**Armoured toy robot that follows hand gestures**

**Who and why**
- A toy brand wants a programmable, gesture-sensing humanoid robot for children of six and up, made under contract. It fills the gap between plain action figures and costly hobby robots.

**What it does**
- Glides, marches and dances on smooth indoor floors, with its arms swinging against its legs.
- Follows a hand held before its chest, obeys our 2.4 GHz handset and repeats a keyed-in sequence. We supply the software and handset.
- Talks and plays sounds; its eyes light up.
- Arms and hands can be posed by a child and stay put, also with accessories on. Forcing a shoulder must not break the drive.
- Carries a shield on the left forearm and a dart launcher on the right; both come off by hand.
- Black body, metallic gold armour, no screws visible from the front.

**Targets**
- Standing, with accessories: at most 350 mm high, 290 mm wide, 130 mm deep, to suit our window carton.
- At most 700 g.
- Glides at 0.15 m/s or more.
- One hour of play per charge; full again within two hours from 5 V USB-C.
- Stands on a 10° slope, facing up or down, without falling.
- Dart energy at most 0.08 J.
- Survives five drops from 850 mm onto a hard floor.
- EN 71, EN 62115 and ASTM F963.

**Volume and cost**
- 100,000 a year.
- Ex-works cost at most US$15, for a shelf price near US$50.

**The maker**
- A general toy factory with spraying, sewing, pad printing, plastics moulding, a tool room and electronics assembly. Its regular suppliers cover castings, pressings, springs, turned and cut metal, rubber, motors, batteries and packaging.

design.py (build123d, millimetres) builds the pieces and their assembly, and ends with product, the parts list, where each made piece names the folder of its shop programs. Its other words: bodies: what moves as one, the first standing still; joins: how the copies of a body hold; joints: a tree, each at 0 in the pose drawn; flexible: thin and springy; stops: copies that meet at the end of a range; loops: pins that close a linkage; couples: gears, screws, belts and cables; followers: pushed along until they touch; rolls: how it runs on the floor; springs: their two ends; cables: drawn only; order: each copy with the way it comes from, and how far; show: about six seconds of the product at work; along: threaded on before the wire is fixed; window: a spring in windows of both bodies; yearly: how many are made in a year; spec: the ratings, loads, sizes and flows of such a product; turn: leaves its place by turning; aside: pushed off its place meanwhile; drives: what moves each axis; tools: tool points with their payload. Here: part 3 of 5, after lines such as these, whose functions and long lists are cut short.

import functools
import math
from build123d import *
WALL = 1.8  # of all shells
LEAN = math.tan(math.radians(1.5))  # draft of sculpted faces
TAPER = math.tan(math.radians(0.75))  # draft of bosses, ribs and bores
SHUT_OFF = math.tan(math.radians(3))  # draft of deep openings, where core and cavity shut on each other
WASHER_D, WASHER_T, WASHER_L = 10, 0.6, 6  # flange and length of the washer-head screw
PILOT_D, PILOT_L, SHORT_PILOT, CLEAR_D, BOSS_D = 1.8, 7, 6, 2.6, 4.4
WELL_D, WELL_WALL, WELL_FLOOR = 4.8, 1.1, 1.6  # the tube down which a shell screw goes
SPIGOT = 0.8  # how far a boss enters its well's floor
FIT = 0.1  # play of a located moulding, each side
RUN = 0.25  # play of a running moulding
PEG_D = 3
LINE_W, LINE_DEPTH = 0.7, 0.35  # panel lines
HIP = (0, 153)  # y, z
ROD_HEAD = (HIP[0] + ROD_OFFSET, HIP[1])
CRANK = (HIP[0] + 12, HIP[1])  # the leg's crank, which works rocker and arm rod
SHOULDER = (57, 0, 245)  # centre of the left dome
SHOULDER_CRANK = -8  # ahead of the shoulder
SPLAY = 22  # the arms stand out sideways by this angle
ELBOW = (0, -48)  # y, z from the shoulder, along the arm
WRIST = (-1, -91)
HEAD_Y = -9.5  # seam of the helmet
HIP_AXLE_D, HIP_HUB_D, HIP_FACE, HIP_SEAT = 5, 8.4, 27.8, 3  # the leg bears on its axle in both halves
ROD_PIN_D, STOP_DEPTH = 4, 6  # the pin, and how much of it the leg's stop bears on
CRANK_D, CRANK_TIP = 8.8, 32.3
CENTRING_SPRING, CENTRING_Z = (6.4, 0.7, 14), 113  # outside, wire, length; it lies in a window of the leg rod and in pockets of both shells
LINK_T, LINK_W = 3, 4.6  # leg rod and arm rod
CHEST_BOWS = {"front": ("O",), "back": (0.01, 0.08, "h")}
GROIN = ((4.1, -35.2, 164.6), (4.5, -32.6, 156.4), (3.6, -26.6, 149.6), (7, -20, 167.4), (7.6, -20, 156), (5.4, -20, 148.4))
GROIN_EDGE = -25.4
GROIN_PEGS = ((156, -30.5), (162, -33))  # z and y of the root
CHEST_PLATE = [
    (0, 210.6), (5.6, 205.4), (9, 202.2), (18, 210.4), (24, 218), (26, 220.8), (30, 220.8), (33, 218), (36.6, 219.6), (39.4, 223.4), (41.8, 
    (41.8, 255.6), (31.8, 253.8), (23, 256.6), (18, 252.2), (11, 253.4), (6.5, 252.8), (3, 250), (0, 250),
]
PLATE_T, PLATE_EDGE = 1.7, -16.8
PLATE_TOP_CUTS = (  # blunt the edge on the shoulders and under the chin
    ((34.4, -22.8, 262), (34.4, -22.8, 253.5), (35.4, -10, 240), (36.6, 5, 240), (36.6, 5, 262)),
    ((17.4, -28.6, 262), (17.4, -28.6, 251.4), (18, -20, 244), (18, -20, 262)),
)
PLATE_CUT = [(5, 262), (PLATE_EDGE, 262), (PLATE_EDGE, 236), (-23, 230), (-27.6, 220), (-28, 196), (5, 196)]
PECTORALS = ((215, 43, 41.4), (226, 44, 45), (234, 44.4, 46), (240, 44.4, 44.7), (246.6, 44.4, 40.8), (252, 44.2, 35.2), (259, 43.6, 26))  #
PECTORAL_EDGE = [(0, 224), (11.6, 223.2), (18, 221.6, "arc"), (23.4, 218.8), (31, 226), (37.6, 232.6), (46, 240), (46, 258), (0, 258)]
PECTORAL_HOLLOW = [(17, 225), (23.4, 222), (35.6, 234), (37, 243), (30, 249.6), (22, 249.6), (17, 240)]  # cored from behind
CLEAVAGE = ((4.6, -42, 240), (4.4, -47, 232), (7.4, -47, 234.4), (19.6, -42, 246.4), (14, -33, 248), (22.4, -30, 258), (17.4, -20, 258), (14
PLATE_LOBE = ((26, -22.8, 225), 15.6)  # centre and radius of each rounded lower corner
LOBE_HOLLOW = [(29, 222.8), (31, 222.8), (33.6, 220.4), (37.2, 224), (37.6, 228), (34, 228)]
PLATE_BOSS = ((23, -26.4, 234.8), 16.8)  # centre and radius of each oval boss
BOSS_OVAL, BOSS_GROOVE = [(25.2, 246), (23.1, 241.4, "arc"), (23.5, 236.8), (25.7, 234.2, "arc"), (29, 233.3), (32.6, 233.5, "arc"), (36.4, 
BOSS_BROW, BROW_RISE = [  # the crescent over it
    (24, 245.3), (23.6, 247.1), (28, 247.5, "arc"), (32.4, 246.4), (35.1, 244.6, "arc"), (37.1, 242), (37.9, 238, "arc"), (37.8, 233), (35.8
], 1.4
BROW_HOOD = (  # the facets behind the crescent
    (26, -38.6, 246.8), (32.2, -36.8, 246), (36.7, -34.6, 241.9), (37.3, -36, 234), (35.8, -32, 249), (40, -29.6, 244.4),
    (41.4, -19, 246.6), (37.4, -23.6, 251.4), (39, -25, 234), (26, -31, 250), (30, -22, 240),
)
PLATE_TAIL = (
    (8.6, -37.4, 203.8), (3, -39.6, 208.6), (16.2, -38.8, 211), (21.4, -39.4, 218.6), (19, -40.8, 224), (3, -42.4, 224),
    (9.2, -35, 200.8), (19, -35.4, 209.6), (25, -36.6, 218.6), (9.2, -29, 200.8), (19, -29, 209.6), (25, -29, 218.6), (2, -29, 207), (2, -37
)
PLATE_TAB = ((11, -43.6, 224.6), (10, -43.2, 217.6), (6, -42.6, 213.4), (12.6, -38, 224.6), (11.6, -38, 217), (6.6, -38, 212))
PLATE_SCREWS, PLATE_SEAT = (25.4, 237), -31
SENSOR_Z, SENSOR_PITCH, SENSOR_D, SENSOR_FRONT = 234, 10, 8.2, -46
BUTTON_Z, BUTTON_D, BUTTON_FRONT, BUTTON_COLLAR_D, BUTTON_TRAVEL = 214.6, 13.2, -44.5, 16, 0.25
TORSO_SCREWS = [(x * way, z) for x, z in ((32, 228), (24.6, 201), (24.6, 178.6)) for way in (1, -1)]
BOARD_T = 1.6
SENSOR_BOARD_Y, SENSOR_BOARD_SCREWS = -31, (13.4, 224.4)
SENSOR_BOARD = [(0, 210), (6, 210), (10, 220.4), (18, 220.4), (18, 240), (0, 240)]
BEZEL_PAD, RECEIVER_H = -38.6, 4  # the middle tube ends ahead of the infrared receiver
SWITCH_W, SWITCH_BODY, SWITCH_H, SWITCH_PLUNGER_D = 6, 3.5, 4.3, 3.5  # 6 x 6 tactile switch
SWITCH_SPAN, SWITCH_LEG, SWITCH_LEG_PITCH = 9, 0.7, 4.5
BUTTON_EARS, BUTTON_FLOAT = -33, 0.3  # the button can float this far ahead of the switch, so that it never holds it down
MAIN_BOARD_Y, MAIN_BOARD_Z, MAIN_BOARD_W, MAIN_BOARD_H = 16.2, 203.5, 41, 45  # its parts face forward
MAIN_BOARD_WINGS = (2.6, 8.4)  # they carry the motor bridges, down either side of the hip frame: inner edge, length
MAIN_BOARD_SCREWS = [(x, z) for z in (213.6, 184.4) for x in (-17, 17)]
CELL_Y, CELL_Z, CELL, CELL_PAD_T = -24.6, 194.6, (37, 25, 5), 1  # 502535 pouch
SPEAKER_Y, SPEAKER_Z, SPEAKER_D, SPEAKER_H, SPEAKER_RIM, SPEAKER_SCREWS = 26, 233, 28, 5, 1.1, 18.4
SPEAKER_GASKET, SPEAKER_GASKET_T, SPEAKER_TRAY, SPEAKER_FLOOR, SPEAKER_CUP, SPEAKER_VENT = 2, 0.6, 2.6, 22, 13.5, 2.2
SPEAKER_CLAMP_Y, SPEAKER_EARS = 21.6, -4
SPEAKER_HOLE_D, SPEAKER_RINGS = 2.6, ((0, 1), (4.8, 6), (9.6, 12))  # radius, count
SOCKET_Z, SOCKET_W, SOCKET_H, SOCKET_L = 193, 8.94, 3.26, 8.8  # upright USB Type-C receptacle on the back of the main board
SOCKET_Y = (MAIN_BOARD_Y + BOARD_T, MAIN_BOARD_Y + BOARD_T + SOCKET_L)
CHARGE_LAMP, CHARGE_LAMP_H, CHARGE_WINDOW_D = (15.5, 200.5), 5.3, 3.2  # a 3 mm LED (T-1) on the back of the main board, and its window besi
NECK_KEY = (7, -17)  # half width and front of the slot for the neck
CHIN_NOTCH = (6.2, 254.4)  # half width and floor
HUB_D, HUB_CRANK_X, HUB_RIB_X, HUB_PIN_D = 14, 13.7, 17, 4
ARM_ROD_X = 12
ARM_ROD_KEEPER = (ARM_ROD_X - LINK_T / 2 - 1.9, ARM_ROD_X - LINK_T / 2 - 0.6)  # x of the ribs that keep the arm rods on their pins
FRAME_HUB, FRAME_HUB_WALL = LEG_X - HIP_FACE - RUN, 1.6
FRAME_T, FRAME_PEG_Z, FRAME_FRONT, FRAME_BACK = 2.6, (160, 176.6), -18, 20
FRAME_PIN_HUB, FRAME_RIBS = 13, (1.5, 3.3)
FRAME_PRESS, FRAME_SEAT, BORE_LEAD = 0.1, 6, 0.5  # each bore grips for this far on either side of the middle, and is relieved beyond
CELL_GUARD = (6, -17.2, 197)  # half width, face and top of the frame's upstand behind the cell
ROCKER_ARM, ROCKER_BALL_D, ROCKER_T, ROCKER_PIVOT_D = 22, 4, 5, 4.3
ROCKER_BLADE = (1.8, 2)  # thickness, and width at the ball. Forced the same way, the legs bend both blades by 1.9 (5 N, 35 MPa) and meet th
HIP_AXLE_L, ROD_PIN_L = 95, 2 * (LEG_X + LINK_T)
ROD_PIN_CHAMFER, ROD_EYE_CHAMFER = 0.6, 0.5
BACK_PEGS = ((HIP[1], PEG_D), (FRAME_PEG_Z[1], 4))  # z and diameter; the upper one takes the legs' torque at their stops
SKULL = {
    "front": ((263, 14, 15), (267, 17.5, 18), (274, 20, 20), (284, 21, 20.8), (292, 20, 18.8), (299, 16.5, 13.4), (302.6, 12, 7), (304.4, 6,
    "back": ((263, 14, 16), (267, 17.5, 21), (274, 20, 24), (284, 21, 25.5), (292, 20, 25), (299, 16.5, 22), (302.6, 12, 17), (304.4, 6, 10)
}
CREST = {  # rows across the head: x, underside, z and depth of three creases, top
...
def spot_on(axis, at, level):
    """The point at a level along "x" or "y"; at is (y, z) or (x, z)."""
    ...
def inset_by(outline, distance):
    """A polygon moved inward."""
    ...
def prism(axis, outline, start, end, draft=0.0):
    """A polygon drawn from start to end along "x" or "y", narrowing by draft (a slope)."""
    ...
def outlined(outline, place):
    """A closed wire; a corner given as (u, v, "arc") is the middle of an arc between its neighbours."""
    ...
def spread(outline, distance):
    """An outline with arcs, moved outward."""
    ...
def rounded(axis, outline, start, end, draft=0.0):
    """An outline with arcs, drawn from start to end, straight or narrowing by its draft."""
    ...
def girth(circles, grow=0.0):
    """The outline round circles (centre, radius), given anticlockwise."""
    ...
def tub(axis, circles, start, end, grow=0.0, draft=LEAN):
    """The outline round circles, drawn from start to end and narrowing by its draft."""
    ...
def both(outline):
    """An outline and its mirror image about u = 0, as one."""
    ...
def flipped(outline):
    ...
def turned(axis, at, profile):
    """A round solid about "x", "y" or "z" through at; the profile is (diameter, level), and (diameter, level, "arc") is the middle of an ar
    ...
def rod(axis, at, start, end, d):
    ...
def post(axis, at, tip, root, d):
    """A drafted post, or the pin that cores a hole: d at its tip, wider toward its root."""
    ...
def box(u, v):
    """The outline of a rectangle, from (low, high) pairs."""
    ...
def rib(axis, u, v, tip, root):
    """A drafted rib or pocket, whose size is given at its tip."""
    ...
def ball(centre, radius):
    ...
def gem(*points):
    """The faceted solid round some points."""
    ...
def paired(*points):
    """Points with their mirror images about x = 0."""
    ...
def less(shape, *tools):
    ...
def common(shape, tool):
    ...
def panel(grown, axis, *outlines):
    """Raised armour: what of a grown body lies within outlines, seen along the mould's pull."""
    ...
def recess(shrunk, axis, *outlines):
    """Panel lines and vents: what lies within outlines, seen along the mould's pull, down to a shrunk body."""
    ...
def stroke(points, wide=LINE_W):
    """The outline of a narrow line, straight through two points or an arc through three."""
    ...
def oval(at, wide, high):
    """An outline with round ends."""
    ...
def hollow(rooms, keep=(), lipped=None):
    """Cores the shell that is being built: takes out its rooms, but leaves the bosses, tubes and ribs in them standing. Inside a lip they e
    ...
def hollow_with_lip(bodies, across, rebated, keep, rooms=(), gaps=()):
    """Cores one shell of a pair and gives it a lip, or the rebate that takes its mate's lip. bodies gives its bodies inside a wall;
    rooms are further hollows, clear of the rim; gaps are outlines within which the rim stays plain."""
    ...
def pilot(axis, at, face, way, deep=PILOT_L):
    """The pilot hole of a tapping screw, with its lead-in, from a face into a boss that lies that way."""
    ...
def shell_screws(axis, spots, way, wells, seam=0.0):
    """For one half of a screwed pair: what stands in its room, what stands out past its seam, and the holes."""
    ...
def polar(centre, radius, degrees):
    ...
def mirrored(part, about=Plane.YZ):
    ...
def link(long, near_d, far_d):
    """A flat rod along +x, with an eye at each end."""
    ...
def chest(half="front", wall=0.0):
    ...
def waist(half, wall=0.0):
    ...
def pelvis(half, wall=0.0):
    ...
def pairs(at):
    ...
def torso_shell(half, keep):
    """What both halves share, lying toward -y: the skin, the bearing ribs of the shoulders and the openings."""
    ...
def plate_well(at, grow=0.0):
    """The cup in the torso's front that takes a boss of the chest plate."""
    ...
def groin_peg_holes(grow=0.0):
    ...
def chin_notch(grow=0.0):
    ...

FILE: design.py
def make_torso_front():
    keep, tips, holes = shell_screws("y", TORSO_SCREWS, -1, False)
    keep += [post("y", at, SENSOR_BOARD_Y, -45, BOSS_D) for at in pairs(SENSOR_BOARD_SCREWS)]
    keep += [post("y", at, PLATE_SEAT + WELL_FLOOR, -45, BOSS_D + 2.4) for at in pairs(PLATE_SCREWS)]
    keep += [post("y", (0, z), FRAME_FRONT - FIT, -40, PEG_D + 3.2) for z in FRAME_PEG_Z]
    keep += [rib("y", (-7, 7), (z - 1.6, z - 0.1), FRAME_FRONT - 4, -40) for z in FRAME_PEG_Z]
    keep.append(rib("y", (-0.6, 0.6), FRAME_PEG_Z, FRAME_FRONT - 1, -40))
    keep += [
        rounded("y", oval((0, SENSOR_Z), 2 * SENSOR_PITCH + 11, 11), BEZEL_PAD, -45),
        block((-9, 9), (BUTTON_EARS - BUTTON_FLOAT, -40), (BUTTON_Z - 2, BUTTON_Z + 2)),
    ]
    keep += [rib("y", (x - 0.6, x + 0.6), (CELL_Z - 10, CELL_Z + 10), CELL_Y, -40) for x in range(-12, 13, 4)]  # the cell's bed
    keep += [rib("y", (-14.6, -9.6), (CELL_Z + (CELL[1] / 2 + 0.6) * way, CELL_Z + (CELL[1] / 2 + 1.8) * way), CELL_Y + 5.6, -40) for way in (1, -1)]  # over and under the cell
    keep += [rib("y", ((CELL[0] / 2 + 0.6) * way, (CELL[0] / 2 + 2) * way), (CELL_Z - 8, CELL_Z + 1), CELL_Y + 6, -40) for way in (1, -1)]
    keep.append(rib("y", (-CHIN_NOTCH[0] - 1.2, CHIN_NOTCH[0] + 1.2), (CHIN_NOTCH[1] - 1.4, 260), NECK_KEY[1] - 0.05, -40))
    holes.append(chin_notch())
    holes += [pilot("y", at, SENSOR_BOARD_Y, -1, SHORT_PILOT) for at in pairs(SENSOR_BOARD_SCREWS)]
    holes += [shape for at in pairs(PLATE_SCREWS) for shape in [plate_well(at).fuse(rod("y", at, -25, -33, CLEAR_D))]]
    holes += [post("y", (0, z), FRAME_FRONT - 8, FRAME_FRONT + 1, PEG_D + 0.05) for z in FRAME_PEG_Z]
    holes += [rod("y", (k * SENSOR_PITCH, SENSOR_Z), -36, -46, SENSOR_D + 0.4) for k in (-1, 0, 1)]
    holes += [post("y", (0, BUTTON_Z), -42, -28, BUTTON_D + 0.35), *groin_peg_holes()]
    with BuildPart() as front:
        add(torso_shell("front", keep))
        add(tips)
        add(holes, mode=Mode.SUBTRACT)
    return front.part


def speaker_holes():
    return [polar((0, SPEAKER_Z), radius, 360 * k / count) for radius, count in SPEAKER_RINGS for k in range(count)]


def socket_outline(grow=0.0):
    return [(((SOCKET_W - SOCKET_H) / 2 * way, SOCKET_Z), SOCKET_H / 2 + grow) for way in (1, -1)]


def make_torso_back():
    keep, _, holes = shell_screws("y", TORSO_SCREWS, -1, True)
    board, clamp = -MAIN_BOARD_Y - BOARD_T, pairs((SPEAKER_SCREWS, SPEAKER_Z + SPEAKER_EARS))
    keep += [post("y", at, board, -40, BOSS_D + 0.4) for at in MAIN_BOARD_SCREWS]
    keep += [rib("y", [x * way for x in ARM_ROD_KEEPER], (CRANK[1] + 7.6, CRANK[1] + 14), -7.5, -40) for way in (1, -1)]
    keep += [post("y", at, -SPEAKER_CLAMP_Y, -40, BOSS_D) for at in clamp]
    keep += [post("y", (0, z), -FRAME_BACK - FIT, -40, d + 2.6) for z, d in BACK_PEGS]
    keep.append(post("y", (0, SPEAKER_Z), 1.6 - SPEAKER_Y, -40, SPEAKER_D + 2.4).cut(turned("y", (0, SPEAKER_Z), [
        (SPEAKER_D + 0.3, -20),
        (SPEAKER_D + 0.3, -SPEAKER_Y),
        (SPEAKER_D - 2.4, -SPEAKER_Y),
        (SPEAKER_D - 2.7, -41),
    ])))
    keep.append(tub("y", socket_outline(1.6), -SOCKET_Y[0] - 4.6, -30, draft=-TAPER))  # takes the side loads of the plug
    holes += [pilot("y", at, board, -1, SHORT_PILOT) for at in MAIN_BOARD_SCREWS] + [pilot("y", at, -SPEAKER_CLAMP_Y, -1, SHORT_PILOT) for at in clamp]
    holes += [post("y", (0, z), -FRAME_BACK - 2.8, -FRAME_BACK + 1, d + 0.15) for z, d in BACK_PEGS]
    holes += [rod("y", at, -27, -36, SPEAKER_HOLE_D) for at in speaker_holes()] + [tub("y", socket_outline(RUN + 0.15), -20, -30, draft=2 * TAPER)]
    holes.append(post("y", CHARGE_LAMP, -22, -30, CHARGE_WINDOW_D))
    with BuildPart() as back:
        add(torso_shell("back", keep))
        add(holes, mode=Mode.SUBTRACT)
    return mirrored(back.part, Plane.XZ)


def plate_cuts(grow=0.0):
    """What is cut off behind the chest plate."""
    return [prism("x", inset_by(PLATE_CUT, -grow), -60, 60), *(gem(*paired(*((x + grow, y - grow, z) for x, y, z in cut))) for cut in PLATE_TOP_CUTS)]


def pectorals(wall=0.0):
    return body(PECTORALS, CHEST_BOWS["front"], "front", wall)


def left_and_right(*parts):
    return [shape for part in parts for shape in (part, part.mirror(Plane.YZ))]


def plate_hollows():
    """The pockets behind the chest plate's thick places."""
    centre, radius = PLATE_LOBE
    return left_and_right(common(pectorals(WALL + 0.5), prism("y", PECTORAL_HOLLOW, -20, -50, TAPER)), common(ball(centre, radius - WALL), prism("y", LOBE_HOLLOW, centre[1] - 1, -40, TAPER)))


def make_chest_plate():
    centre, radius = PLATE_BOSS
    with BuildPart() as muscles:
        add(panel(pectorals(), "y", both(PECTORAL_EDGE)))
        add(gem(*paired(*CLEAVAGE)), mode=Mode.SUBTRACT)
        add(left_and_right(gem(*BROW_HOOD)))
        add(left_and_right(rounded("y", spread(BOSS_OVAL, BOSS_GROOVE - 0.3), centre[1] + 2, -50, -TAPER)), mode=Mode.SUBTRACT)
        add(left_and_right(common(ball(centre, radius + BROW_RISE), rounded("y", BOSS_BROW, centre[1], -46, TAPER))))
        add(left_and_right(common(ball(centre, radius), rounded("y", BOSS_OVAL, centre[1] - 1, -46, TAPER))))
    with BuildPart() as plate:
        add(chest(wall=-PLATE_T - 0.15))
        for relief in (muscles.part, left_and_right(ball(*PLATE_LOBE)), left_and_right(gem(*PLATE_TAIL)), gem(*paired(*PLATE_TAB))):
            add(relief)
        add(prism("y", both(CHEST_PLATE), -14, -50, TAPER), mode=Mode.INTERSECT)
        for under in (chest(wall=-0.15), waist("front", -0.15), *plate_cuts(), *plate_hollows()):
            add(under, mode=Mode.SUBTRACT)
        add([common(post("y", at, PLATE_SEAT, -46, BOSS_D), pectorals(WALL)) for at in pairs(PLATE_SCREWS)])
        holes = [rod("y", (k * SENSOR_PITCH, SENSOR_Z), -36, -50, SENSOR_D + 0.3) for k in (-1, 0, 1)] + [pilot("y", at, PLATE_SEAT, -1, SHORT_PILOT) for at in pairs(PLATE_SCREWS)]
        add([*holes, post("y", (0, BUTTON_Z), -50, -25, BUTTON_COLLAR_D + 0.3)], mode=Mode.SUBTRACT)
    return plate.part


def make_groin_trim():
    with BuildPart() as trim:
        add(gem(*paired(*GROIN)))
        add(pelvis("front", -0.15), mode=Mode.SUBTRACT)
        add(beyond("front", -GROIN_EDGE), mode=Mode.SUBTRACT)
        add([rod("y", (0, z), y, y + 3.4, PEG_D) for z, y in GROIN_PEGS])
    return trim.part


def make_sensor_bezel():
    with BuildPart() as bezel:
        add(rounded("y", oval((0, 0), 2 * SENSOR_PITCH + 10.6, 10.6), BEZEL_PAD, BEZEL_PAD + 1.4))
        for x in (-SENSOR_PITCH, 0, SENSOR_PITCH):
            add(turned("y", (x, 0), [
                (SENSOR_D + 0.1, SENSOR_BOARD_Y - RUN - (0 if x else RECEIVER_H)),
                (SENSOR_D + 0.26, BEZEL_PAD + 0.7),
                (SENSOR_D + 0.1, SENSOR_FRONT + 0.4),
                (SENSOR_D - 0.6, SENSOR_FRONT),
            ]))
            add(turned("y", (x, 0), [(6.3, SENSOR_BOARD_Y + 1), (6, SENSOR_FRONT + 1.2), (5.2, SENSOR_FRONT + 1.2), (5.2, SENSOR_FRONT - 1)]), mode=Mode.SUBTRACT)
    return bezel.part


def make_power_button():
    rear = BUTTON_EARS + 1.2
    with BuildPart() as button:
        add(turned("y", (0, 0), [(BUTTON_D, rear), (BUTTON_D - 0.25, BUTTON_FRONT + 0.6), (BUTTON_D - 1.4, BUTTON_FRONT)]))
        add(block((-8.6, 8.6), (BUTTON_EARS, rear), (-1.8, 1.8)))
        hollow([post("y", (0, 0), BUTTON_FRONT + 1.6, rear + 1, BUTTON_D - 2.8)], [post("y", (0, 0), SENSOR_BOARD_Y - SWITCH_H, BUTTON_FRONT, 3)])
    return button.part


def make_switch():
    side = SWITCH_W / 2
    leg = [(side - 0.3, 1), (side - 0.3, 1.3), (side + 0.7, 1.3), (side + 0.7, 0.3), (SWITCH_SPAN / 2, 0.3), (SWITCH_SPAN / 2, 0), (side + 0.4, 0), (side + 0.4, 1)]
    with BuildPart() as switch:
        with Locations((0, 0, (SWITCH_BODY - 0.4) / 2)):
            Box(SWITCH_W, SWITCH_W, SWITCH_BODY - 0.4)
        with Locations((0, 0, SWITCH_BODY - 0.2)):
            Box(SWITCH_W - 0.3, SWITCH_W - 0.3, 0.4)  # steel cover
        with Locations(*[(u * 0.38 * SWITCH_W, v * 0.38 * SWITCH_W, SWITCH_BODY + 0.1) for u in (-1, 1) for v in (-1, 1)]):
            Cylinder(0.07 * SWITCH_W, 0.2)
        with Locations((0, 0, SWITCH_BODY)):
            Cylinder(SWITCH_PLUNGER_D / 2 + 0.1, 2.6, mode=Mode.SUBTRACT)
        add([prism("y", outline, y - SWITCH_LEG / 2, y + SWITCH_LEG / 2) for y in (-SWITCH_LEG_PITCH / 2, SWITCH_LEG_PITCH / 2) for outline in (leg, flipped(leg))])
    return switch.part


def make_switch_plunger():
    with BuildPart() as plunger:
        add(rod("z", (0, 0), SWITCH_BODY - 0.8, SWITCH_H, SWITCH_PLUNGER_D))
        chamfer(plunger.faces().sort_by(Axis.Z)[-1].edges(), 0.15)
    return plunger.part


def board(outline, holes):
    """A bare circuit board, its underside on z = 0."""
    with BuildPart() as card:
        with BuildSketch():
            add(Face(Wire.make_polygon(outline)))
            with Locations(*holes):
                Circle(CLEAR_D / 2, mode=Mode.SUBTRACT)
        extrude(amount=BOARD_T, dir=(0, 0, 1))
    return card.part


def make_sensor_board():
    return board(both(SENSOR_BOARD), pairs(SENSOR_BOARD_SCREWS))


def main_board_outline():
    (gap, long), half, low = MAIN_BOARD_WINGS, MAIN_BOARD_W / 2, MAIN_BOARD_Z - MAIN_BOARD_H / 2
    return both([(gap - 1, low), (gap, low - 1), (gap, low - long), (half - 1, low - long), (half - 1, low - 0.6), (half, low + 0.4), (half, low + MAIN_BOARD_H)])


def make_main_board():
    return board(main_board_outline(), MAIN_BOARD_SCREWS)


def make_cell():
    with BuildPart() as cell:
        Box(*CELL, align=(Align.CENTER, Align.CENTER, Align.MIN))
        fillet(cell.edges().filter_by(Axis.X), 1.5)
    return cell.part


def make_cell_pad():
    with BuildPart() as pad:
        Box(CELL[0] - 8, CELL[1] - 6, CELL_PAD_T, align=(Align.CENTER, Align.CENTER, Align.MIN))
    return pad.part


def make_speaker():
    mouth, rim = SPEAKER_D - 2 * SPEAKER_GASKET - 1.6, -SPEAKER_GASKET_T
    with BuildPart() as basket:
        add(turned("z", (0, 0), [
            (SPEAKER_FLOOR, -SPEAKER_TRAY),
            (mouth, rim),
            (SPEAKER_D, rim),
            (SPEAKER_D, -SPEAKER_RIM),
            (mouth + 1, -SPEAKER_RIM),
            (SPEAKER_FLOOR + 0.8, -SPEAKER_TRAY - 0.5),
        ]))
        with PolarLocations((SPEAKER_CUP + SPEAKER_FLOOR) / 4, 6):
            Cylinder(SPEAKER_VENT / 2, 100, mode=Mode.SUBTRACT)
        add(rod("z", (0, 0), -SPEAKER_H, -SPEAKER_TRAY, SPEAKER_CUP))  # the magnet in its cup
        fillet(basket.edges().group_by(Axis.Z)[0], 0.5)
    return basket.part


def make_speaker_cone():
    rim, dome, roll = SPEAKER_D - 2 * SPEAKER_GASKET, SPEAKER_CUP * 0.36, 0.07 * SPEAKER_D

    def skin(up):
        high, low = up - SPEAKER_GASKET_T, up + 0.6 - SPEAKER_TRAY
        return [
            (rim - 0.04, high),
            (rim - 1.6, high),
            (rim - 1.6 - roll, high + 0.1 * roll, "arc"),
            (rim - 1.6 - 2 * roll, high),
            (2 * dome, low),
            (dome, low + 0.19 * dome, "arc"),
            (0, low + 0.25 * dome),
        ]

    with BuildPart() as cone:
        add(turned("z", (0, 0), skin(0)[::-1] + skin(0.25)))
    return cone.part


def make_speaker_gasket():
    with BuildPart() as gasket:
        add(rod("z", (0, 0), -SPEAKER_GASKET_T, 0, SPEAKER_D))
        add(rod("z", (0, 0), -1, 1, SPEAKER_D - 2 * SPEAKER_GASKET), mode=Mode.SUBTRACT)
    return gasket.part


SPEAKER_PADS = pairs((SPEAKER_CUP / 10, -(SPEAKER_FLOOR + SPEAKER_CUP) / 4))


def make_speaker_terminals():
    wide = (SPEAKER_FLOOR - SPEAKER_CUP) / 2 - 0.6
    with BuildPart() as terminals:
        with Locations((0, SPEAKER_PADS[0][1], -SPEAKER_TRAY - 0.8)):
            Box(SPEAKER_CUP * 0.38, wide, 0.6)
        add([rod("z", at, -SPEAKER_TRAY - 1.3, -SPEAKER_TRAY - 1.1, SPEAKER_CUP * 0.16) for at in SPEAKER_PADS])
    return terminals.part


def make_speaker_clamp():
    with BuildPart() as clamp:
        with BuildSketch():
            Circle(SPEAKER_D / 2 + 1)
            with Locations(*pairs((SPEAKER_SCREWS, SPEAKER_EARS))):
                Circle(3.2)
            with Locations((0, SPEAKER_EARS)):
                Rectangle(2 * SPEAKER_SCREWS, 6.4)
            with Locations(*pairs((SPEAKER_SCREWS, SPEAKER_EARS))):
                Circle(CLEAR_D / 2, mode=Mode.SUBTRACT)
        extrude(amount=-WELL_FLOOR)
        add(turned("z", (0, 0), [(SPEAKER_D - 0.4, 0), (SPEAKER_D - 0.8, SPEAKER_Y - SPEAKER_RIM - SPEAKER_CLAMP_Y)]))
        add(turned("z", (0, 0), [(24, -3), (24.4, 5)]), mode=Mode.SUBTRACT)
    return clamp.part


def make_charging_socket():
    with BuildPart() as socket:
        add(rounded("y", girth(socket_outline()), *SOCKET_Y))
        add(rounded("y", oval((0, SOCKET_Z), 8.34, 2.56), SOCKET_Y[1] - 6.2, SOCKET_Y[1] + 1), mode=Mode.SUBTRACT)  # USB Type-C mouth
        add(block((-3.35, 3.35), (SOCKET_Y[0] + 1, SOCKET_Y[1] - 1.2), (SOCKET_Z - 0.35, SOCKET_Z + 0.35)))
    return socket.part

def make_hip_frame():
    """Axle and rod pin are pressed into its two bores, as moulded."""
    half = FRAME_T / 2
    low, high = FRAME_PEG_Z
    web = [(FRAME_FRONT, HIP[1] - 1), (-14, HIP[1] - 5), (0, HIP[1] - 5.8), (3.6, HIP[1] - 5), (6, HIP[1]), (6, high - 14), (FRAME_BACK - 1.4, high - 2.6), (FRAME_BACK - 1.4, high + 2.6), (FRAME_FRONT, high + 2.6)]
    with BuildPart() as frame:
        add(prism("x", web, -half, half))
        for at, d, end in ((HIP, HIP_AXLE_D, FRAME_HUB), (ROD_HEAD, ROD_PIN_D, FRAME_PIN_HUB)):
            hub = d + 2 * FRAME_HUB_WALL
            add(turned("x", at, [(hub, -end), (hub + 2 * TAPER * end, 0), (hub, end)]))
        for up in (1, -1):  # tie the hubs, which the leg's stop twists against each other
            add([rib("x", (ROD_HEAD[0], HIP[0]), [HIP[1] + z * up for z in FRAME_RIBS], (FRAME_PIN_HUB - 0.6) * way, 0) for way in (1, -1)])
        wide, face, top = CELL_GUARD
        add(prism("x", [(face + 0.6, high), (face + 12, high), (face + 3, top - 1), (face + 0.6, top - 1)], -half, half))
        add([rib("x", (face, face + 1.5), (high + 5, top), wide * way, 0) for way in (1, -1)])
        add([turned("y", (0, z), [
            (PEG_D + 1.2, FRAME_FRONT + 4),
            (PEG_D + 1.2, FRAME_FRONT),
            (PEG_D, FRAME_FRONT),
            (PEG_D, FRAME_FRONT - 4),
            (PEG_D - 0.6, FRAME_FRONT - 4.3),
        ]) for z in FRAME_PEG_Z])
        for z, d in BACK_PEGS:  # the lower one is the rocker's pivot
            add(turned("y", (0, z), [(ROCKER_PIVOT_D, 3), (ROCKER_PIVOT_D, FRAME_BACK - 1.2), (d, FRAME_BACK - 0.6), (d, FRAME_BACK + 2.4), (d - 0.6, FRAME_BACK + 2.7)]))
        for at, d, end in ((HIP, HIP_AXLE_D, FRAME_HUB), (ROD_HEAD, ROD_PIN_D, FRAME_PIN_HUB)):
            bore = [(d - FRAME_PRESS, FRAME_SEAT), (d + 2 * RUN, FRAME_SEAT + BORE_LEAD), (d + 2 * RUN + 2 * TAPER * (end - FRAME_SEAT), end + 0.1)]
            add(turned("x", at, [*((across, -x) for across, x in bore[::-1]), *bore]), mode=Mode.SUBTRACT)
    return frame.part


def cut_wire(d, long):
    """A length of straightened wire with chamfered ends."""
    with BuildPart() as pin:
        Cylinder(d / 2, long)
        chamfer(pin.edges().filter_by(GeomType.CIRCLE), ROD_PIN_CHAMFER)
    return pin.part


def make_hip_axle():
    return cut_wire(HIP_AXLE_D, HIP_AXLE_L)


def make_rod_pin():
    return cut_wire(ROD_PIN_D, ROD_PIN_L)


def make_rocker():
    (thick, narrow), root = ROCKER_BLADE, ROCKER_PIVOT_D / 2
    with BuildPart() as rocker:
        add(turned("y", (0, 0), [(ROCKER_PIVOT_D + 2.6, -ROCKER_T / 2), (ROCKER_PIVOT_D + 2.8, 0), (ROCKER_PIVOT_D + 2.6, ROCKER_T / 2)]))
        with BuildSketch():
            blade = [(root, -ROCKER_T / 2), (ROCKER_ARM, -narrow / 2), (ROCKER_ARM, narrow / 2), (root, ROCKER_T / 2)]
            Polygon(*blade, *flipped(blade)[::-1], align=None)
        extrude(amount=thick / 2, both=True)
        with Locations((-ROCKER_ARM, 0, 0), (ROCKER_ARM, 0, 0)):
            Sphere(ROCKER_BALL_D / 2, rotation=(0, 0, 90))
        add(post("y", (0, 0), -4, 4, ROCKER_PIVOT_D + 0.15), mode=Mode.SUBTRACT)
    return rocker.part


ARM_ROD_TOP = (SHOULDER[1] + SHOULDER_CRANK, SHOULDER[2])


def make_arm_rod():
    return link(math.dist(CRANK, ARM_ROD_TOP), CRANK_D + 0.15, HUB_PIN_D + 0.2)


def coil(outer, wire, long):
    """A coil spring, as a tube of its fitted length."""
    with BuildPart() as spring:
        with BuildSketch():
            Circle(outer / 2)
            Circle(outer / 2 - wire, mode=Mode.SUBTRACT)
        extrude(amount=long)
    return spring.part


def make_centring_spring():
    return coil(*CENTRING_SPRING)


def skull(half="front", wall=0.0):
    return body(SKULL[half], ("o",), "front", wall)


def jaw(half="front", wall=0.0):
    return body(JAW, (0.08, 0.05), "front", wall) if half == "front" else body(NAPE, ("o",), "front", wall)


def crest(half, wall=0.0):
    return common(body(CREST[half], CREST_BOWS, "ridge", wall), prism("y", inset_by(both(CREST_SIDES), wall), 2, -22, LEAN))


def peak(wall=0.0):
    return common(body(PEAK, (0, 0.06), "front", wall), prism("y", inset_by(both(PEAK_EDGE), 0.9 * wall), -11, -28, LEAN))


def ears(wall=0.0):
    stem, x = EAR_D - 1.4 - 2 * wall, EAR_X - wall
    if wall:
        return [turned("x", (0, EAR_Z), [(stem, 17 * way), (stem - 0.2, (x - 1.2) * way), (0, x * way)]) for way in (1, -1)]
    return [turned("x", (0, EAR_Z), [
        (stem, 19 * way), (stem, 24.4 * way), (EAR_D, 24.8 * way), (EAR_D, 26 * way), (7, 27.7 * way, "arc"),
        (0.8, x * way),
    ]) for way in (1, -1)]


def neck(wall=0.0):
    return body(((NECK_Z, NECK_D / 2, NECK_D / 2), (269.6, NECK_D / 2, NECK_D / 2)), ("o",), "front", wall, True)


def throat(grow=0.0):
    """The hollow behind the chin."""
    return rib("y", (-3.4 - grow, 3.4 + grow), (256.4 - grow, 260.4 + grow), -19.6 - grow, 1)


def helmet_crown(half, wall):
    return [skull(half, wall), crest(half, wall)]


def helmet_rooms(half, wall):
    """The hollows below and beside the crown."""
    if half == "back":
        return [jaw(half, wall), neck(wall), *ears(wall)]
    return [*(part.cut(visor_window(0.75 * wall)) for part in (jaw(half, wall), peak(wall))), neck(wall), *ears(wall)]  # a rim stands round the visor


def visor_window(grow=0.0):
    return prism("y", inset_by(both(VISOR), -grow), -4, -26, -TAPER)


@functools.cache
def helmet_half(half):
    """One shell of the helmet, lying toward -y."""
    front = half == "front"
    keep, tips, holes = shell_screws("y", HEAD_SCREWS, -1, not front)
    key = NECK_KEY[1] + FIT - HEAD_Y if front else HEAD_Y + FIT
    wide, low, high = NECK_FLANGE
    with BuildPart() as shell:
        for part in (skull(half), jaw(half), neck(), *ears()):
            add(part)
        add(crest(half).cut(rounded("y", both(CREST_RECESS), CREST_FLOOR, -20)) if front else crest(half))
        add(panel(skull(half, -BROW_T), "y", both(BROW[half])))
        add(panel(skull(half, -CREST_FOOT_T), "y", both(CREST_FOOT)))
        add([prism("y", outline, 1, -1 if front else -EAR_FIN_T, LEAN) for outline in (EAR_FIN, flipped(EAR_FIN))])
        add(prism("y", box((0.2 - NECK_KEY[0], NECK_KEY[0] - 0.2), (high - 0.8, NECK_Z + 1)), 1, key, SHUT_OFF))
        add(prism("y", box((-wide, wide), (low - 0.1, high + 0.1)), 1, key, TAPER))
        if not front:
            add([prism("y", box(sorted(x * way for x in ARM_ROD_KEEPER), (SHOULDER[2] + 1, low + 1)), 1, key + 1, TAPER) for way in (1, -1)])
            add(common(jaw(half, -NAPE_RIB_T), Compound([rib("y", [x * way for x in across], high, -24, 3) for across, high in NAPE_RIBS for way in (1, -1)])))
        if front:
            add(peak())
            add(panel(jaw(half, -JAW_PLATE_T), "y", JAW_PLATE, flipped(JAW_PLATE)))
            add(panel(skull(half, -VISOR_BAR_T), "y", VISOR_BAR, flipped(VISOR_BAR)))
            add(rounded("y", both(CREST_PAD), CREST_FLOOR + 0.4, CREST_PAD_Y))
            keep.append(rib("y", (-9, 9), (CREST_PAD[1][1] - 1, 308), CREST_FLOOR + WALL, -20))  # backs the recess
            keep += [post("y", at, EYE_BOARD_Y, -30, BOSS_D) for at in pairs(EYE_BOARD_SCREWS)]
            holes += [pilot("y", at, EYE_BOARD_Y, -1, SHORT_PILOT) for at in pairs(EYE_BOARD_SCREWS)]
            holes += [block((x - 0.3, x + 0.3), (-22.9, -25), (255.8, 259.4)) for x in (CHIN_SLIT_PITCH * (k - (CHIN_SLITS - 1) / 2) for k in range(CHIN_SLITS))]
        add(beyond("front"), mode=Mode.SUBTRACT)
        if front:
            add(gem(*paired(*CHIN)))
        hollow_with_lip(functools.partial(helmet_crown, half), "front", not front, keep, helmet_rooms(half, WALL), [box((-30, 30), (250, EAR_Z + EAR_D / 2))])
        if front:
            add([visor_window(), throat()], mode=Mode.SUBTRACT)
            add(tips)
        add([*holes, rod("z", (0, 0), low - 1, NECK_Z + 3, NECK_WIRE_D)], mode=Mode.SUBTRACT)
    return shell.part


def make_helmet_front():
    return helmet_half("front")


def make_helmet_back():
    return mirrored(helmet_half("back"), Plane.XZ)


def make_visor():
    with BuildPart() as visor:
        add(common(skull(wall=VISOR_SUNK), prism("y", inset_by(both(VISOR), FIT), -4, -26, TAPER)))
        add(common(skull(wall=WALL + FIT), prism("y", box(*VISOR_FLANGE), -4, -26, TAPER)))
        hollow([skull(wall=VISOR_SUNK + VISOR_T)], [post("y", at, EYE_BOARD_Y, -30, 2.2) for at in pairs(VISOR_POSTS)])
        add(beyond("front", -EYE_BOARD_Y), mode=Mode.SUBTRACT)
    return visor.part


def make_eye_board():
    return board(both(EYE_BOARD), pairs(EYE_BOARD_SCREWS))


def splayed(x, z):
    """A point of the arm in its shoulder dome."""
    c, s = math.cos(math.radians(SPLAY)), math.sin(math.radians(SPLAY))
    return x * c - z * s, x * s + z * c


def egg(wall=0.0):
    r, depth = DOME_R - wall, DOME_DEPTH - wall
    return turned("y", (0, 0), [(2 * r, 2), (2 * r, 0), (1.87 * r, -0.34 * depth, "arc"), (1.5 * r, -0.66 * depth), (0.83 * r, -0.91 * depth, "arc"), (0.8, -depth)])


def dome_body(wall=0.0):
    """The front half of a shoulder dome with its two flats and its notch."""
    eave = (DOME_EAVE - DOME_FLAT * math.sin(math.radians(SPLAY))) / math.cos(math.radians(SPLAY))
    outer = [splayed(DOME_FLAT, eave), (34, DOME_EAVE), splayed(34, -30), splayed(DOME_NOTCH[0], -30), splayed(*DOME_NOTCH), splayed(DOME_FLAT, DOME_NOTCH[1])]
    inner = box((-30, DOME_INNER + DOME_WALL * wall / WALL), (-30, 30))
    lean = TAPER if wall else LEAN
    return less(egg(wall), prism("y", inset_by(outer, -wall), 3, -30, -lean), prism("y", inset_by(inner, 3 * TAPER), 3, -30, -TAPER))


def pod(wall=0.0):
    return body(DOME_POD, ("O", "O"), "pod", wall)


def arm_port(grow=0.0):
    """Where the upper arm enters the dome. It holds the arm by its bevels; its sides lean, since core and cavity shut on them."""
    w, depth = ARM_W + FIT + grow, ARM_DEPTH + FIT + grow
    corner, flat = 4.2 - depth, 3.4 + grow
    mouth = w + SHUT_OFF * (3 - corner)
    section = [(mouth, 3), (w, corner), (flat, -depth), (-flat, -depth), (-w, corner), (-mouth, 3)]
    return Solid.extrude(Face(Wire.make_polygon([(x, y, ARM_TOP + FIT + grow) for x, y in section])), (0, 0, -18)).rotate(Axis.Y, -SPLAY)


def hub_port(grow=0.0):
    """The bore through the dome's wall and its cradle, which follows the hub's taper."""
    d = HUB_D + 2 * grow
    return turned("x", (0, 0), [(d + 0.8, DOME_INNER - 2), (d + 0.8, DOME_INNER), (d + 0.3, DOME_INNER + 0.25), (d + 0.15, CLUTCH_X - 0.8)])


@functools.cache
def dome_half(wells):
    """One shell of the left dome, lying toward -y."""
    keep, tips, holes = shell_screws("y", DOME_SCREWS, -1, wells)
    key = CLUTCH_W / 2 + FIT
    keep += [prism("y", box((-16, CLUTCH_X + CLUTCH_T), sorted(((key + 0.1) * way, (key + 1.3) * way))), 2, -30, -TAPER) for way in (1, -1)]
    keep.append(rib("y", DOME_CRADLE, (-key - 0.7, key + 0.7), 2, -30))
    keep.append(post("y", splayed(0, DOME_PEG_Z), -ARM_DEPTH + 1, -30, DOME_PEG_D + 0.6))
    with BuildPart() as shell:
        add(dome_body())
        add(common(egg(-DOME_RIDGE_T), prism("y", DOME_RIDGE, 1, -DOME_RIDGE_W, LEAN)))
        add([pod(), prism("y", POD_RIB, 1, -1.2, LEAN)])
        add([*recess(egg(LINE_DEPTH), "y", stroke(DOME_LINE)), *recess(pod(LINE_DEPTH), "y", stroke(POD_LINE))], mode=Mode.SUBTRACT)
        add(beyond("front"), mode=Mode.SUBTRACT)
        hollow_with_lip(lambda wall: [dome_body(wall), pod(wall)], "front", wells, keep, gaps=[DOME_PLAIN])
        add([arm_port(), hub_port()], mode=Mode.SUBTRACT)
        add([*tips, turned("y", splayed(0, DOME_PEG_Z), [(DOME_PEG_D - 0.6, 2.8 - ARM_DEPTH), (DOME_PEG_D, 2.5 - ARM_DEPTH), (DOME_PEG_D, -ARM_DEPTH - 1)])])
        add(holes, mode=Mode.SUBTRACT)
    return shell.part


def make_left_dome_front():
    return dome_half(False)


@functools.cache
def make_left_dome_back():
    return mirrored(dome_half(True), Plane.XZ)


def make_right_dome_front():
    return mirrored(dome_half(False))


def make_right_dome_back():
    return mirrored(make_left_dome_back())


def clutch_teeth(inside, outside):
    """The ring of ridges on the hub's end, and of grooves in the clutch disc."""
    ends = [(r, CLUTCH_TOOTH * r / CLUTCH_RING[1]) for r in (inside, outside)]
    ridge = gem(*(spot for r, high in ends for spot in ((CLUTCH_X - 0.01, r, -high - 0.01), (CLUTCH_X + high, r, 0), (CLUTCH_X - 0.01, r, high + 0.01))))
    return [ridge.rotate(Axis.X, 360 * k / CLUTCH_TEETH) for k in range(CLUTCH_TEETH)]


@functools.cache
def make_shoulder_hub():
    plate, collar, pin = HUB_CRANK_X - SHOULDER[0], HUB_RIB_X - 0.15 - SHOULDER[0], (SHOULDER_CRANK, 0)
    rod_side = ARM_ROD_X - LINK_T / 2 - 0.3 - SHOULDER[0]
    with BuildPart() as hub:
        add(tub("x", [((0, 0), HUB_D / 2 + 2), (pin, 3.4)], plate, collar))
        add(turned("x", (0, 0), [
            (HUB_D + 0.6, collar - 1),
            (HUB_D - 0.05, CLUTCH_X),
            (HUB_POST_D + 0.2, CLUTCH_X),
            (HUB_POST_D, HUB_POST_END - 0.3),
            (HUB_POST_D - 0.6, HUB_POST_END),
        ]))
        add(turned("x", pin, [(HUB_PIN_D - 0.6, rod_side), (HUB_PIN_D, rod_side + 0.3), (HUB_PIN_D, plate + 1)]))
        add(clutch_teeth(*CLUTCH_RING))
        add([
            turned("x", (0, 0), [(HUB_D - 3.4, plate - 0.1), (HUB_D - 4.1, CLUTCH_X - 2), (2.6, CLUTCH_X - 2), (2.4, CLUTCH_X + 2)]),
            pilot("x", (0, 0), HUB_POST_END, -1),
        ], mode=Mode.SUBTRACT)
    return hub.part


@functools.cache
def make_clutch_disc():
    with BuildPart() as disc:
        with BuildSketch(Plane.YZ.offset(CLUTCH_X)):
            RectangleRounded(CLUTCH_W, CLUTCH_W, 1.5)
            Circle(HUB_POST_D / 2 + RUN, mode=Mode.SUBTRACT)
        extrude(amount=CLUTCH_T)
        face, end, bore = CLUTCH_X + CLUTCH_T, HUB_POST_END - CLUTCH_LIFT, CLUTCH_SPRING[0] + 0.4
        add(post("x", (0, 0), end, face, WASHER_D + 0.1).cut(post("x", (0, 0), face, end + 1, bore)))  # sleeve
        add(rod("x", (0, 0), CLUTCH_X - CLUTCH_RIM, CLUTCH_X, CLUTCH_W - 0.2).cut(rod("x", (0, 0), CLUTCH_X - 2, CLUTCH_X, HUB_D + 0.6)))  # rim
        add(clutch_teeth(CLUTCH_RING[0] - 0.15, CLUTCH_RING[1] + 0.3), mode=Mode.SUBTRACT)
    return disc.part


CLUTCH_SPRING_L = HUB_POST_END - CLUTCH_X - CLUTCH_T


def make_clutch_spring():
    return coil(*CLUTCH_SPRING, CLUTCH_SPRING_L)


def upper_arm_bodies(wall=0.0):
    return [body(UPPER_ARM, (0,) * 5, "limb", wall, True), turned("x", ELBOW, [(BARREL_D - 2 * wall, -1), (BARREL_D - 0.4 - 2 * wall, BARREL_W - wall)])]


def dome_peg_holes(grow=0.0):
    return [rod("y", (0, DOME_PEG_Z), (ARM_DEPTH - 3) * way, (ARM_DEPTH + 1) * way, DOME_PEG_D + FIT + 2 * grow) for way in (1, -1)]


@functools.cache
def upper_arm_half(side):
    """One shell of an upper arm, lying toward +x. Both arms share it."""
    keep, tips, holes = shell_screws("x", ARM_SCREWS, 1, side == "inner")
    keep.append(post("x", ELBOW, -2, 10, ELBOW_PIN_D + 3.4))
    with BuildPart() as shell:
        for part in upper_arm_bodies():
            add(part)
        if side == "outer":
            for half, z, high in (ARM_LUG, ARM_BAR):
                add(prism("x", box((-half, half), z), ARM_W - 0.5, high, LEAN))
            half, (low, _), high = ARM_BAR
            add([prism(
                "x",
                box((0.4 - half, half - 0.4), (low + 1 + k * ARM_RIB_PITCH, low + 2.4 + k * ARM_RIB_PITCH)),
                high - 0.1,
                high + 0.7,
                0.3,
            ) for k in range(ARM_RIBS)])
        add(beyond("limb"), mode=Mode.SUBTRACT)
        hollow_with_lip(upper_arm_bodies, "limb", side == "inner", keep, gaps=[box((-20, 20), (DOME_PEG_Z - DOME_PEG_D, 0))])
        if side == "outer":
            half, (low, _), high = ARM_BAR
            add(prism("x", inset_by(box((-half, half), (low, ARM_SCREWS[0][1] - 1.4)), 1.5), 4, high - WALL, LEAN), mode=Mode.SUBTRACT)
            add(tips)
        add([*holes, *dome_peg_holes(), post("x", ELBOW, BARREL_W + 1, -1, ELBOW_PIN_D + 0.4)], mode=Mode.SUBTRACT)
    return shell.part


def make_upper_arm_outer():
    return upper_arm_half("outer")


@functools.cache
def make_upper_arm_inner():
    return mirrored(upper_arm_half("inner"))


def cuff(wall=0.0):
    return body(CUFF, CUFF_BOWS, "limb", wall, True)


def forearm_bodies(wall=0.0):
    scallop = rounded("x", spread(CUFF_SCALLOP, wall), -3, 20, -LEAN)
    return [body(FOREARM, FOREARM_BOWS, "limb", wall), body(ELBOW_SPUR, (0, 0.02, 0.1), "limb", wall, True), cuff(wall).cut(scallop)]


def elbow_disc(wall=0.0):
    (round_d, face), d, x = ELBOW_CHEEK, ELBOW_DISC_D, ELBOW_DISC_X
    cheek_side = [(round_d + 0.5 - 2 * wall, BARREL_W - 1), (round_d - 2 * wall, face - wall)]
    if wall:
        return turned("x", ELBOW, [*cheek_side, (d - 1 - wall, face - wall), (d - 8 - wall, x - 0.4 - wall)])
    return turned("x", ELBOW, [*cheek_side, (d - 1, face), (d - 8, x), (d - 12, x), (d - 14, x - 1)])


def elbow_notch(side, grow=0.0):
    """The room in which the upper arm swings; its two edges are the elbow's stops. Its inner corner is bevelled like the arm."""
    def section(x, bevel=0.0):
        reach, stop = 30 - SHUT_OFF * x, ARM_DEPTH + 0.03 + grow - SHUT_OFF * x
        front = polar(ELBOW, stop - bevel, 180 + ELBOW_RANGE)
        outline = [(stop, ELBOW[1] + reach), (-reach, ELBOW[1] + reach), polar(front, reach, 90 + ELBOW_RANGE), front, (stop, ELBOW[1])]
        return Wire.make_polygon([spot_on("x", p, x) for p in outline])

    wide = BARREL_W + RUN + grow
    sections = [section(-2), section(wide - NOTCH_BEVEL), section(wide, NOTCH_BEVEL - 0.6)] if side == "inner" else [section(-2), section(wide)]
    return [Solid.make_loft(sections, ruled=True), turned("x", ELBOW, [(NOTCH_D + 0.4 + 2 * grow, -2), (NOTCH_D + 2 * grow, wide)])]


def socket_d(x):
    """The diameter of a tapered socket, at x from the arm's middle."""
    return SOCKET_D - 2 * TAPER * (ELBOW_DISC_X - x)


def wrist_bore(grow=0.0):
    d = WRIST_D + 2 * RUN + 2 * grow
    return turned("z", (0, WRIST[0]), [(0, WRIST_FACE - 1), (d, WRIST_FACE - 0.1), (d, WRIST_SEAT + 0.5)])


WRIST_FLANGE = WRIST_SEAT + WRIST_RING[1] - SQUEEZE
ELBOW_RING_FACE = BARREL_W + ELBOW_RING[1] - SQUEEZE


@functools.cache
def forearm_half(side):
    """One shell of a forearm, lying toward +x."""
    inner = side == "inner"
    keep, tips, holes = shell_screws("x", [CUFF_SCREW], 1, inner)
    lug = WRIST_FLANGE + WRIST_FLANGE_T
    keep.append(rib("x", (WRIST[0] + WRIST_LUG + 0.04, CUFF_SCREW[0]), (lug + 0.5, lug + 2.4), 2.8, 20))  # wrist stop, tied to the screw's boss
    keep.append(rib("x", (WRIST[0] - 7, WRIST[0] + 7), (WRIST[1], WRIST_SEAT - 0.06), -2, 20))  # seat of the wrist ring
    if inner:
        keep.append(post("x", ELBOW, ELBOW_RING_FACE, 20, ELBOW_PIN_D + 4.4))
    else:
        keep.append(post("x", SOCKETS[1], BARREL_W + RUN, 20, SOCKET_D + 2.8))
    with BuildPart() as shell:
        for part in (*forearm_bodies(), elbow_disc(), panel(cuff(-CUFF_WING_T), "x", CUFF_WING)):
            add(part)
        add(rod("z", (0, WRIST[0]), WRIST_FACE, WRIST[1] + 1, WRIST_FLANGE_D + 1.2))
        add(beyond("limb"), mode=Mode.SUBTRACT)
        hollow_with_lip(forearm_bodies, "limb", inner, keep, [elbow_disc(WALL)], [box((-30, 30), (-95, WRIST_SEAT + 0.6)), box((-30, ARM_DEPTH + 3), (-68, -25))])
        for cut in elbow_notch(side):
            add(cut, mode=Mode.SUBTRACT)
        end = -ELBOW_RING_FACE - SPIGOT
        if inner:
            holes.append(turned("x", ELBOW, [
                (ELBOW_PIN_D + 0.7, 8),
                (ELBOW_PIN_D + 0.7, ELBOW_RING_FACE),
                (ELBOW_PIN_D + 0.1, ELBOW_RING_FACE + 0.3),
                (ELBOW_PIN_D + 0.1, -end),
                (CLEAR_D, -end),
                (CLEAR_D, WELL_FLOOR - end),
                (WELL_D + 1.6, WELL_FLOOR - end),
                (WELL_D + 1.8, 20),
            ]))
        else:
            add([
                *tips,
                turned("x", ELBOW, [
                    (ELBOW_PIN_D - 0.7, end),
                    (ELBOW_PIN_D - 0.1, end + 0.3),
                    (ELBOW_PIN_D + 0.25, BARREL_W),
                    (ELBOW_PIN_D + 3, BARREL_W),
                    (ELBOW_PIN_D + 3.3, ELBOW_DISC_X - WALL),
                ]),
            ])
            holes += [
                pilot("x", ELBOW, end, 1),
                turned("x", SOCKETS[1], [(socket_d(x), x) for x in (5, 20)]),
                turned("x", ELBOW, [
                    *((socket_d(x) - 2 * FIT - PEG_PRESS, x) for x in (-0.6, THROAT_X)),
                    *((socket_d(x), x) for x in (THROAT_X + 0.3, ELBOW_DISC_X - 1.4)),
                    (SOCKET_D + 0.8, ELBOW_DISC_X - 1),
                    (SOCKET_D + 0.8, 20),
                ]),
            ]
        add([*holes, wrist_bore()], mode=Mode.SUBTRACT)
    return shell.part


def make_left_forearm_outer():
    return forearm_half("outer")


def make_left_forearm_inner():
    return mirrored(forearm_half("inner"))


def make_right_forearm_outer():
    return mirrored(forearm_half("outer"))


def make_right_forearm_inner():
    return forearm_half("inner")


def fist(side, wall=0.0):
    return body(FIST[side], FIST_BOWS, "limb", wall, True)


def thumb_recess(side, grow=0.0):
    """The corner of the fist in which the thumb lies; its end wall is the thumb's stop."""
    outline = box((-25, THUMB_BACK + 0.03 + grow), (THUMB_SEAT - 0.04 - grow, -85))
    return prism("x", inset_by(outline, TAPER), -1, 20, -TAPER) if side == "inner" else prism("x", outline, -1, THUMB_STOP + 0.02 + grow)


def fist_bores(grow=0.0):
    """The hollow of the wrist peg, and the thumb's eye with the room for its friction ring."""
    eye, groove = THUMB_PEG_D + 0.15 + 2 * grow, THUMB_PEG_D + 2.4 + 2 * grow
    return [
        rod("z", (0, WRIST[0]), -94.6, WRIST_FLANGE + WRIST_FLANGE_T + 0.1, WRIST_D - 3.6 + 2 * grow),
        turned("z", THUMB_AXIS, [(eye, THUMB_SEAT + 1), (eye, THUMB_EYE + grow), (groove, THUMB_EYE + grow), (groove, THUMB_HEAD - 1.6 - grow)]),
    ]


def finger_grooves(side, wall=0.0):
    """The grooves between the fingers, down the side and round underneath; with a wall, the ridges behind them."""
    (floor, top), deep, grooves = FINGER_ROOT[side], 6, []
    floor, under, top, half = floor - wall, KNUCKLE_ROOT + wall, top + wall, 0.25 + wall / 2
    for y in (FINGERS_Y + FINGER_PITCH * (k - FINGERS / 2) for k in range(1, FINGERS)):
        flanks = [(y + way * (half + FINGER_FLANK * out), out) for way in (1, -1) for out in (0, deep - wall)]
        grooves.append(gem(*((floor + out, v, z) for v, out in flanks for z in (top + out / 2, -118))))
        grooves.append(gem(*((x, v, under + LEAN * x - out) for v, out in flanks for x in (-2, floor + deep))))
    return grooves


@functools.cache
def fist_half(side):
    """One shell of a fist, lying toward +x, with its half of the wrist peg."""
    inner = side == "inner"
    keep, tips, holes = shell_screws("x", [FIST_SCREW], 1, inner)
    keep.append(rib("x", (-20, THUMB_AXIS[1] + 3.8), (THUMB_EYE + 0.05, THUMB_SEAT - 0.2), -2, 15))  # carries the thumb's eye
    keep.append(thumb_recess(side, WALL - 0.4) if inner else rib("x", (-20, THUMB_AXIS[1]), (THUMB_SEAT - 1, WRIST[1]), -2, 15))
    keep += finger_grooves(side, WALL - 0.2)
    top = WRIST_FLANGE + WRIST_FLANGE_T
    with BuildPart() as shell:
        add(fist(side))
        if not inner:
            add(panel(fist(side, -1), "x", KNUCKLE_PLATE))
        for groove in finger_grooves(side):
            add(groove, mode=Mode.SUBTRACT)
        add(turned("z", (0, WRIST[0]), [
            (WRIST_FLANGE_D, WRIST_FACE - 1),
            (WRIST_FLANGE_D, WRIST_FACE),
            (WRIST_D, WRIST_FACE),
            (WRIST_D, WRIST_FLANGE),
            (WRIST_FLANGE_D, WRIST_FLANGE),
            (WRIST_FLANGE_D - 0.6, top),
        ]))
        add(block((-1, WRIST_LUG), (WRIST[0] - 5.3, WRIST[0] - 2.7), (top - 0.5, top + 2.5)))
        add(beyond("limb"), mode=Mode.SUBTRACT)
        hollow([fist(side, WALL)], keep)
        add(thumb_recess(side), mode=Mode.SUBTRACT)
        if tips:
            add(tips)
        add([*holes, *fist_bores()], mode=Mode.SUBTRACT)
    return shell.part


def make_left_fist_outer():
    return fist_half("outer")


def make_left_fist_inner():
    return mirrored(fist_half("inner"))


def make_right_fist_outer():
    return mirrored(fist_half("outer"))


def make_right_fist_inner():
    return fist_half("inner")


@functools.cache
def make_left_thumb():
    y, root = THUMB_AXIS[1], THUMB_BACK - THUMB_AXIS[1]
    with BuildPart() as thumb:
        add([prism("y", THUMB, y, THUMB_FRONT, TAPER), prism("y", THUMB, y, THUMB_BACK, TAPER), gem(*THUMB_TIP)])
        heel = [
            (-1, y + root - 0.2),
            (0, y + root - 0.04),
            (*polar(THUMB_AXIS, root - 0.04, 45), "arc"),
            (root - 0.04, y),
            polar(THUMB_AXIS, THUMB_STOP, -THUMB_RANGE),
            (THUMB[0][0] + 0.1, THUMB_FRONT + 0.1),
            (-1, THUMB_FRONT + 0.1),
        ]
        extrude(Face(outlined(heel, lambda u, v: Vector(u, v, THUMB_SEAT + 0.1))), THUMB[0][1] - THUMB_SEAT - 0.3, dir=(0, 0, 1))
        add(turned("z", THUMB_AXIS, [(THUMB_PEG_D, THUMB_SEAT + 1), (THUMB_PEG_D, THUMB_HEAD), (THUMB_PEG_D + 1.8, THUMB_HEAD), (THUMB_PEG_D + 1.4, THUMB_HEAD - 1.3)]))
        add(prism("y", [(-0.4, -95.4), (-9, -95.6), (-12, -98.4), (-12, -101.6), (-0.4, -101.6)], THUMB_BACK + 1, THUMB_FRONT + WALL, LEAN), mode=Mode.SUBTRACT)
    return thumb.part


def make_right_thumb():
    return mirrored(make_left_thumb())


def shield_body(wall=0.0):
    return body(SHIELD, SHIELD_BOWS, "limb", wall)


def socket_pegs(root, place):
    """The pegs for the forearm's sockets: the first is split and springs, the second only stops turning. place gives x and (y, z) in their own piece from those in the arm."""
    pegs = []
    for at, tip in zip(SOCKETS, PEG_TIPS):
        profile = [(socket_d(tip) - 0.9, tip), *((socket_d(x) - 2 * FIT, x) for x in (tip + 0.5, root))]
        pegs.append(turned("x", place(0, at)[1], [(d, place(x, at)[0]) for d, x in profile]))
    (slit_root, (y, z)), half = place(PEG_SLIT[1], SOCKETS[0]), PEG_SLIT[0] / 2
    slit = rib("x", (y - SOCKET_D, y + SOCKET_D), (z - half, z + half), slit_root, place(PEG_TIPS[0] - 1, SOCKETS[0])[0])
    (foot_x, (y, z)), root_x, (wide, half) = place(PEG_FOOT_X, SOCKETS[1]), place(root, SOCKETS[1])[0], PEG_GUSSET
    gussets = [rib("x", (y - u, y + u), (z - v, z + v), foot_x, root_x) for u, v in ((wide, half), (half, wide - 0.8))]
    return [pegs[0].cut(slit), pegs[1].fuse(*gussets)]

def make_shield():
    seat = ELBOW_DISC_X - SHIELD_X
    keep = [rib("x", (-0.6, 0.6), (SOCKETS[1][1], ELBOW[1] + 9), seat, 20), *(rib("x", (-7.5, 7.5), (z - 0.6, z + 0.6), seat, 20) for _, z in SOCKETS)]
    with BuildPart() as shield:
        add(shield_body())
        for high, outline in SHIELD_BANDS:
            add(panel(shield_body(-high), "x", both(outline)))
        for high, ends in SHIELD_LINES:
            add(recess(shield_body(LINE_DEPTH - high), "x", stroke(ends), stroke(flipped(ends))), mode=Mode.SUBTRACT)
        for y, z in pairs(SHIELD_RIVET):
            add(turned("x", (y, z), [(SHIELD_RIVET_D, 10), (SHIELD_RIVET_D - 0.4, 12.6), (SHIELD_RIVET_D - 1.4, 13)]))
            add(block((12.4, 14), (y - 0.4, y + 0.4), (z - 1.8, z + 1.8)), mode=Mode.SUBTRACT)
        add(beyond("limb"), mode=Mode.SUBTRACT)
        hollow([shield_body(WALL)], keep)
        add(socket_pegs(SHIELD_X + 12, lambda x, at: (x - SHIELD_X, at)))
    return shield.part


def launcher_bodies(side, wall=0.0):
    barrel = [(8.8, -106), (8.8, -93), (12, -91.4), (12, -77.6), (10.6, -76.4), (10.6, -67)] if wall else GUN_BARREL
    stock = [
        (0, STOCK[0][1] + 2),
        (STOCK[2][0] - 2 * wall, STOCK[0][1] + 3.6),
        (STOCK[2][0] - 2 * wall, STOCK[-1][1] - wall - 1),
        (0, STOCK[-1][1] - wall),
    ] if wall else [*STOCK, (0, STOCK[-1][1] + 0.2)]
    return [body(RECEIVER[side], (0,) * 5, "limb", wall, True), turned("z", (0, 0), barrel), turned("z", (0, STOCK_Y), stock)]


def gun_vent(grow=0.0):
    half, (low, high) = GUN_VENT
    return prism("x", box((-9, -2), (low - grow, high + grow)), -2, half + grow, TAPER)


def trigger_slot(grow=0.0):
    """The well of the trigger's button and the slot of its catch."""
    half = TRIGGER_T / 2 + 0.15 + grow
    return [
        rounded("y", oval((0, TRIGGER_Z), TRIGGER_W + 0.5 + 2 * grow, TRIGGER_L + 0.5 + 2 * grow), TRIGGER_WELL + grow, -15),
        prism("x", box((-9, TRIGGER_STOP + 1), (TRIGGER_Z - half - 0.08, TRIGGER_Z + half + 0.08)), -2, BORE_D / 2 + 1.6 + grow, TAPER),
    ]
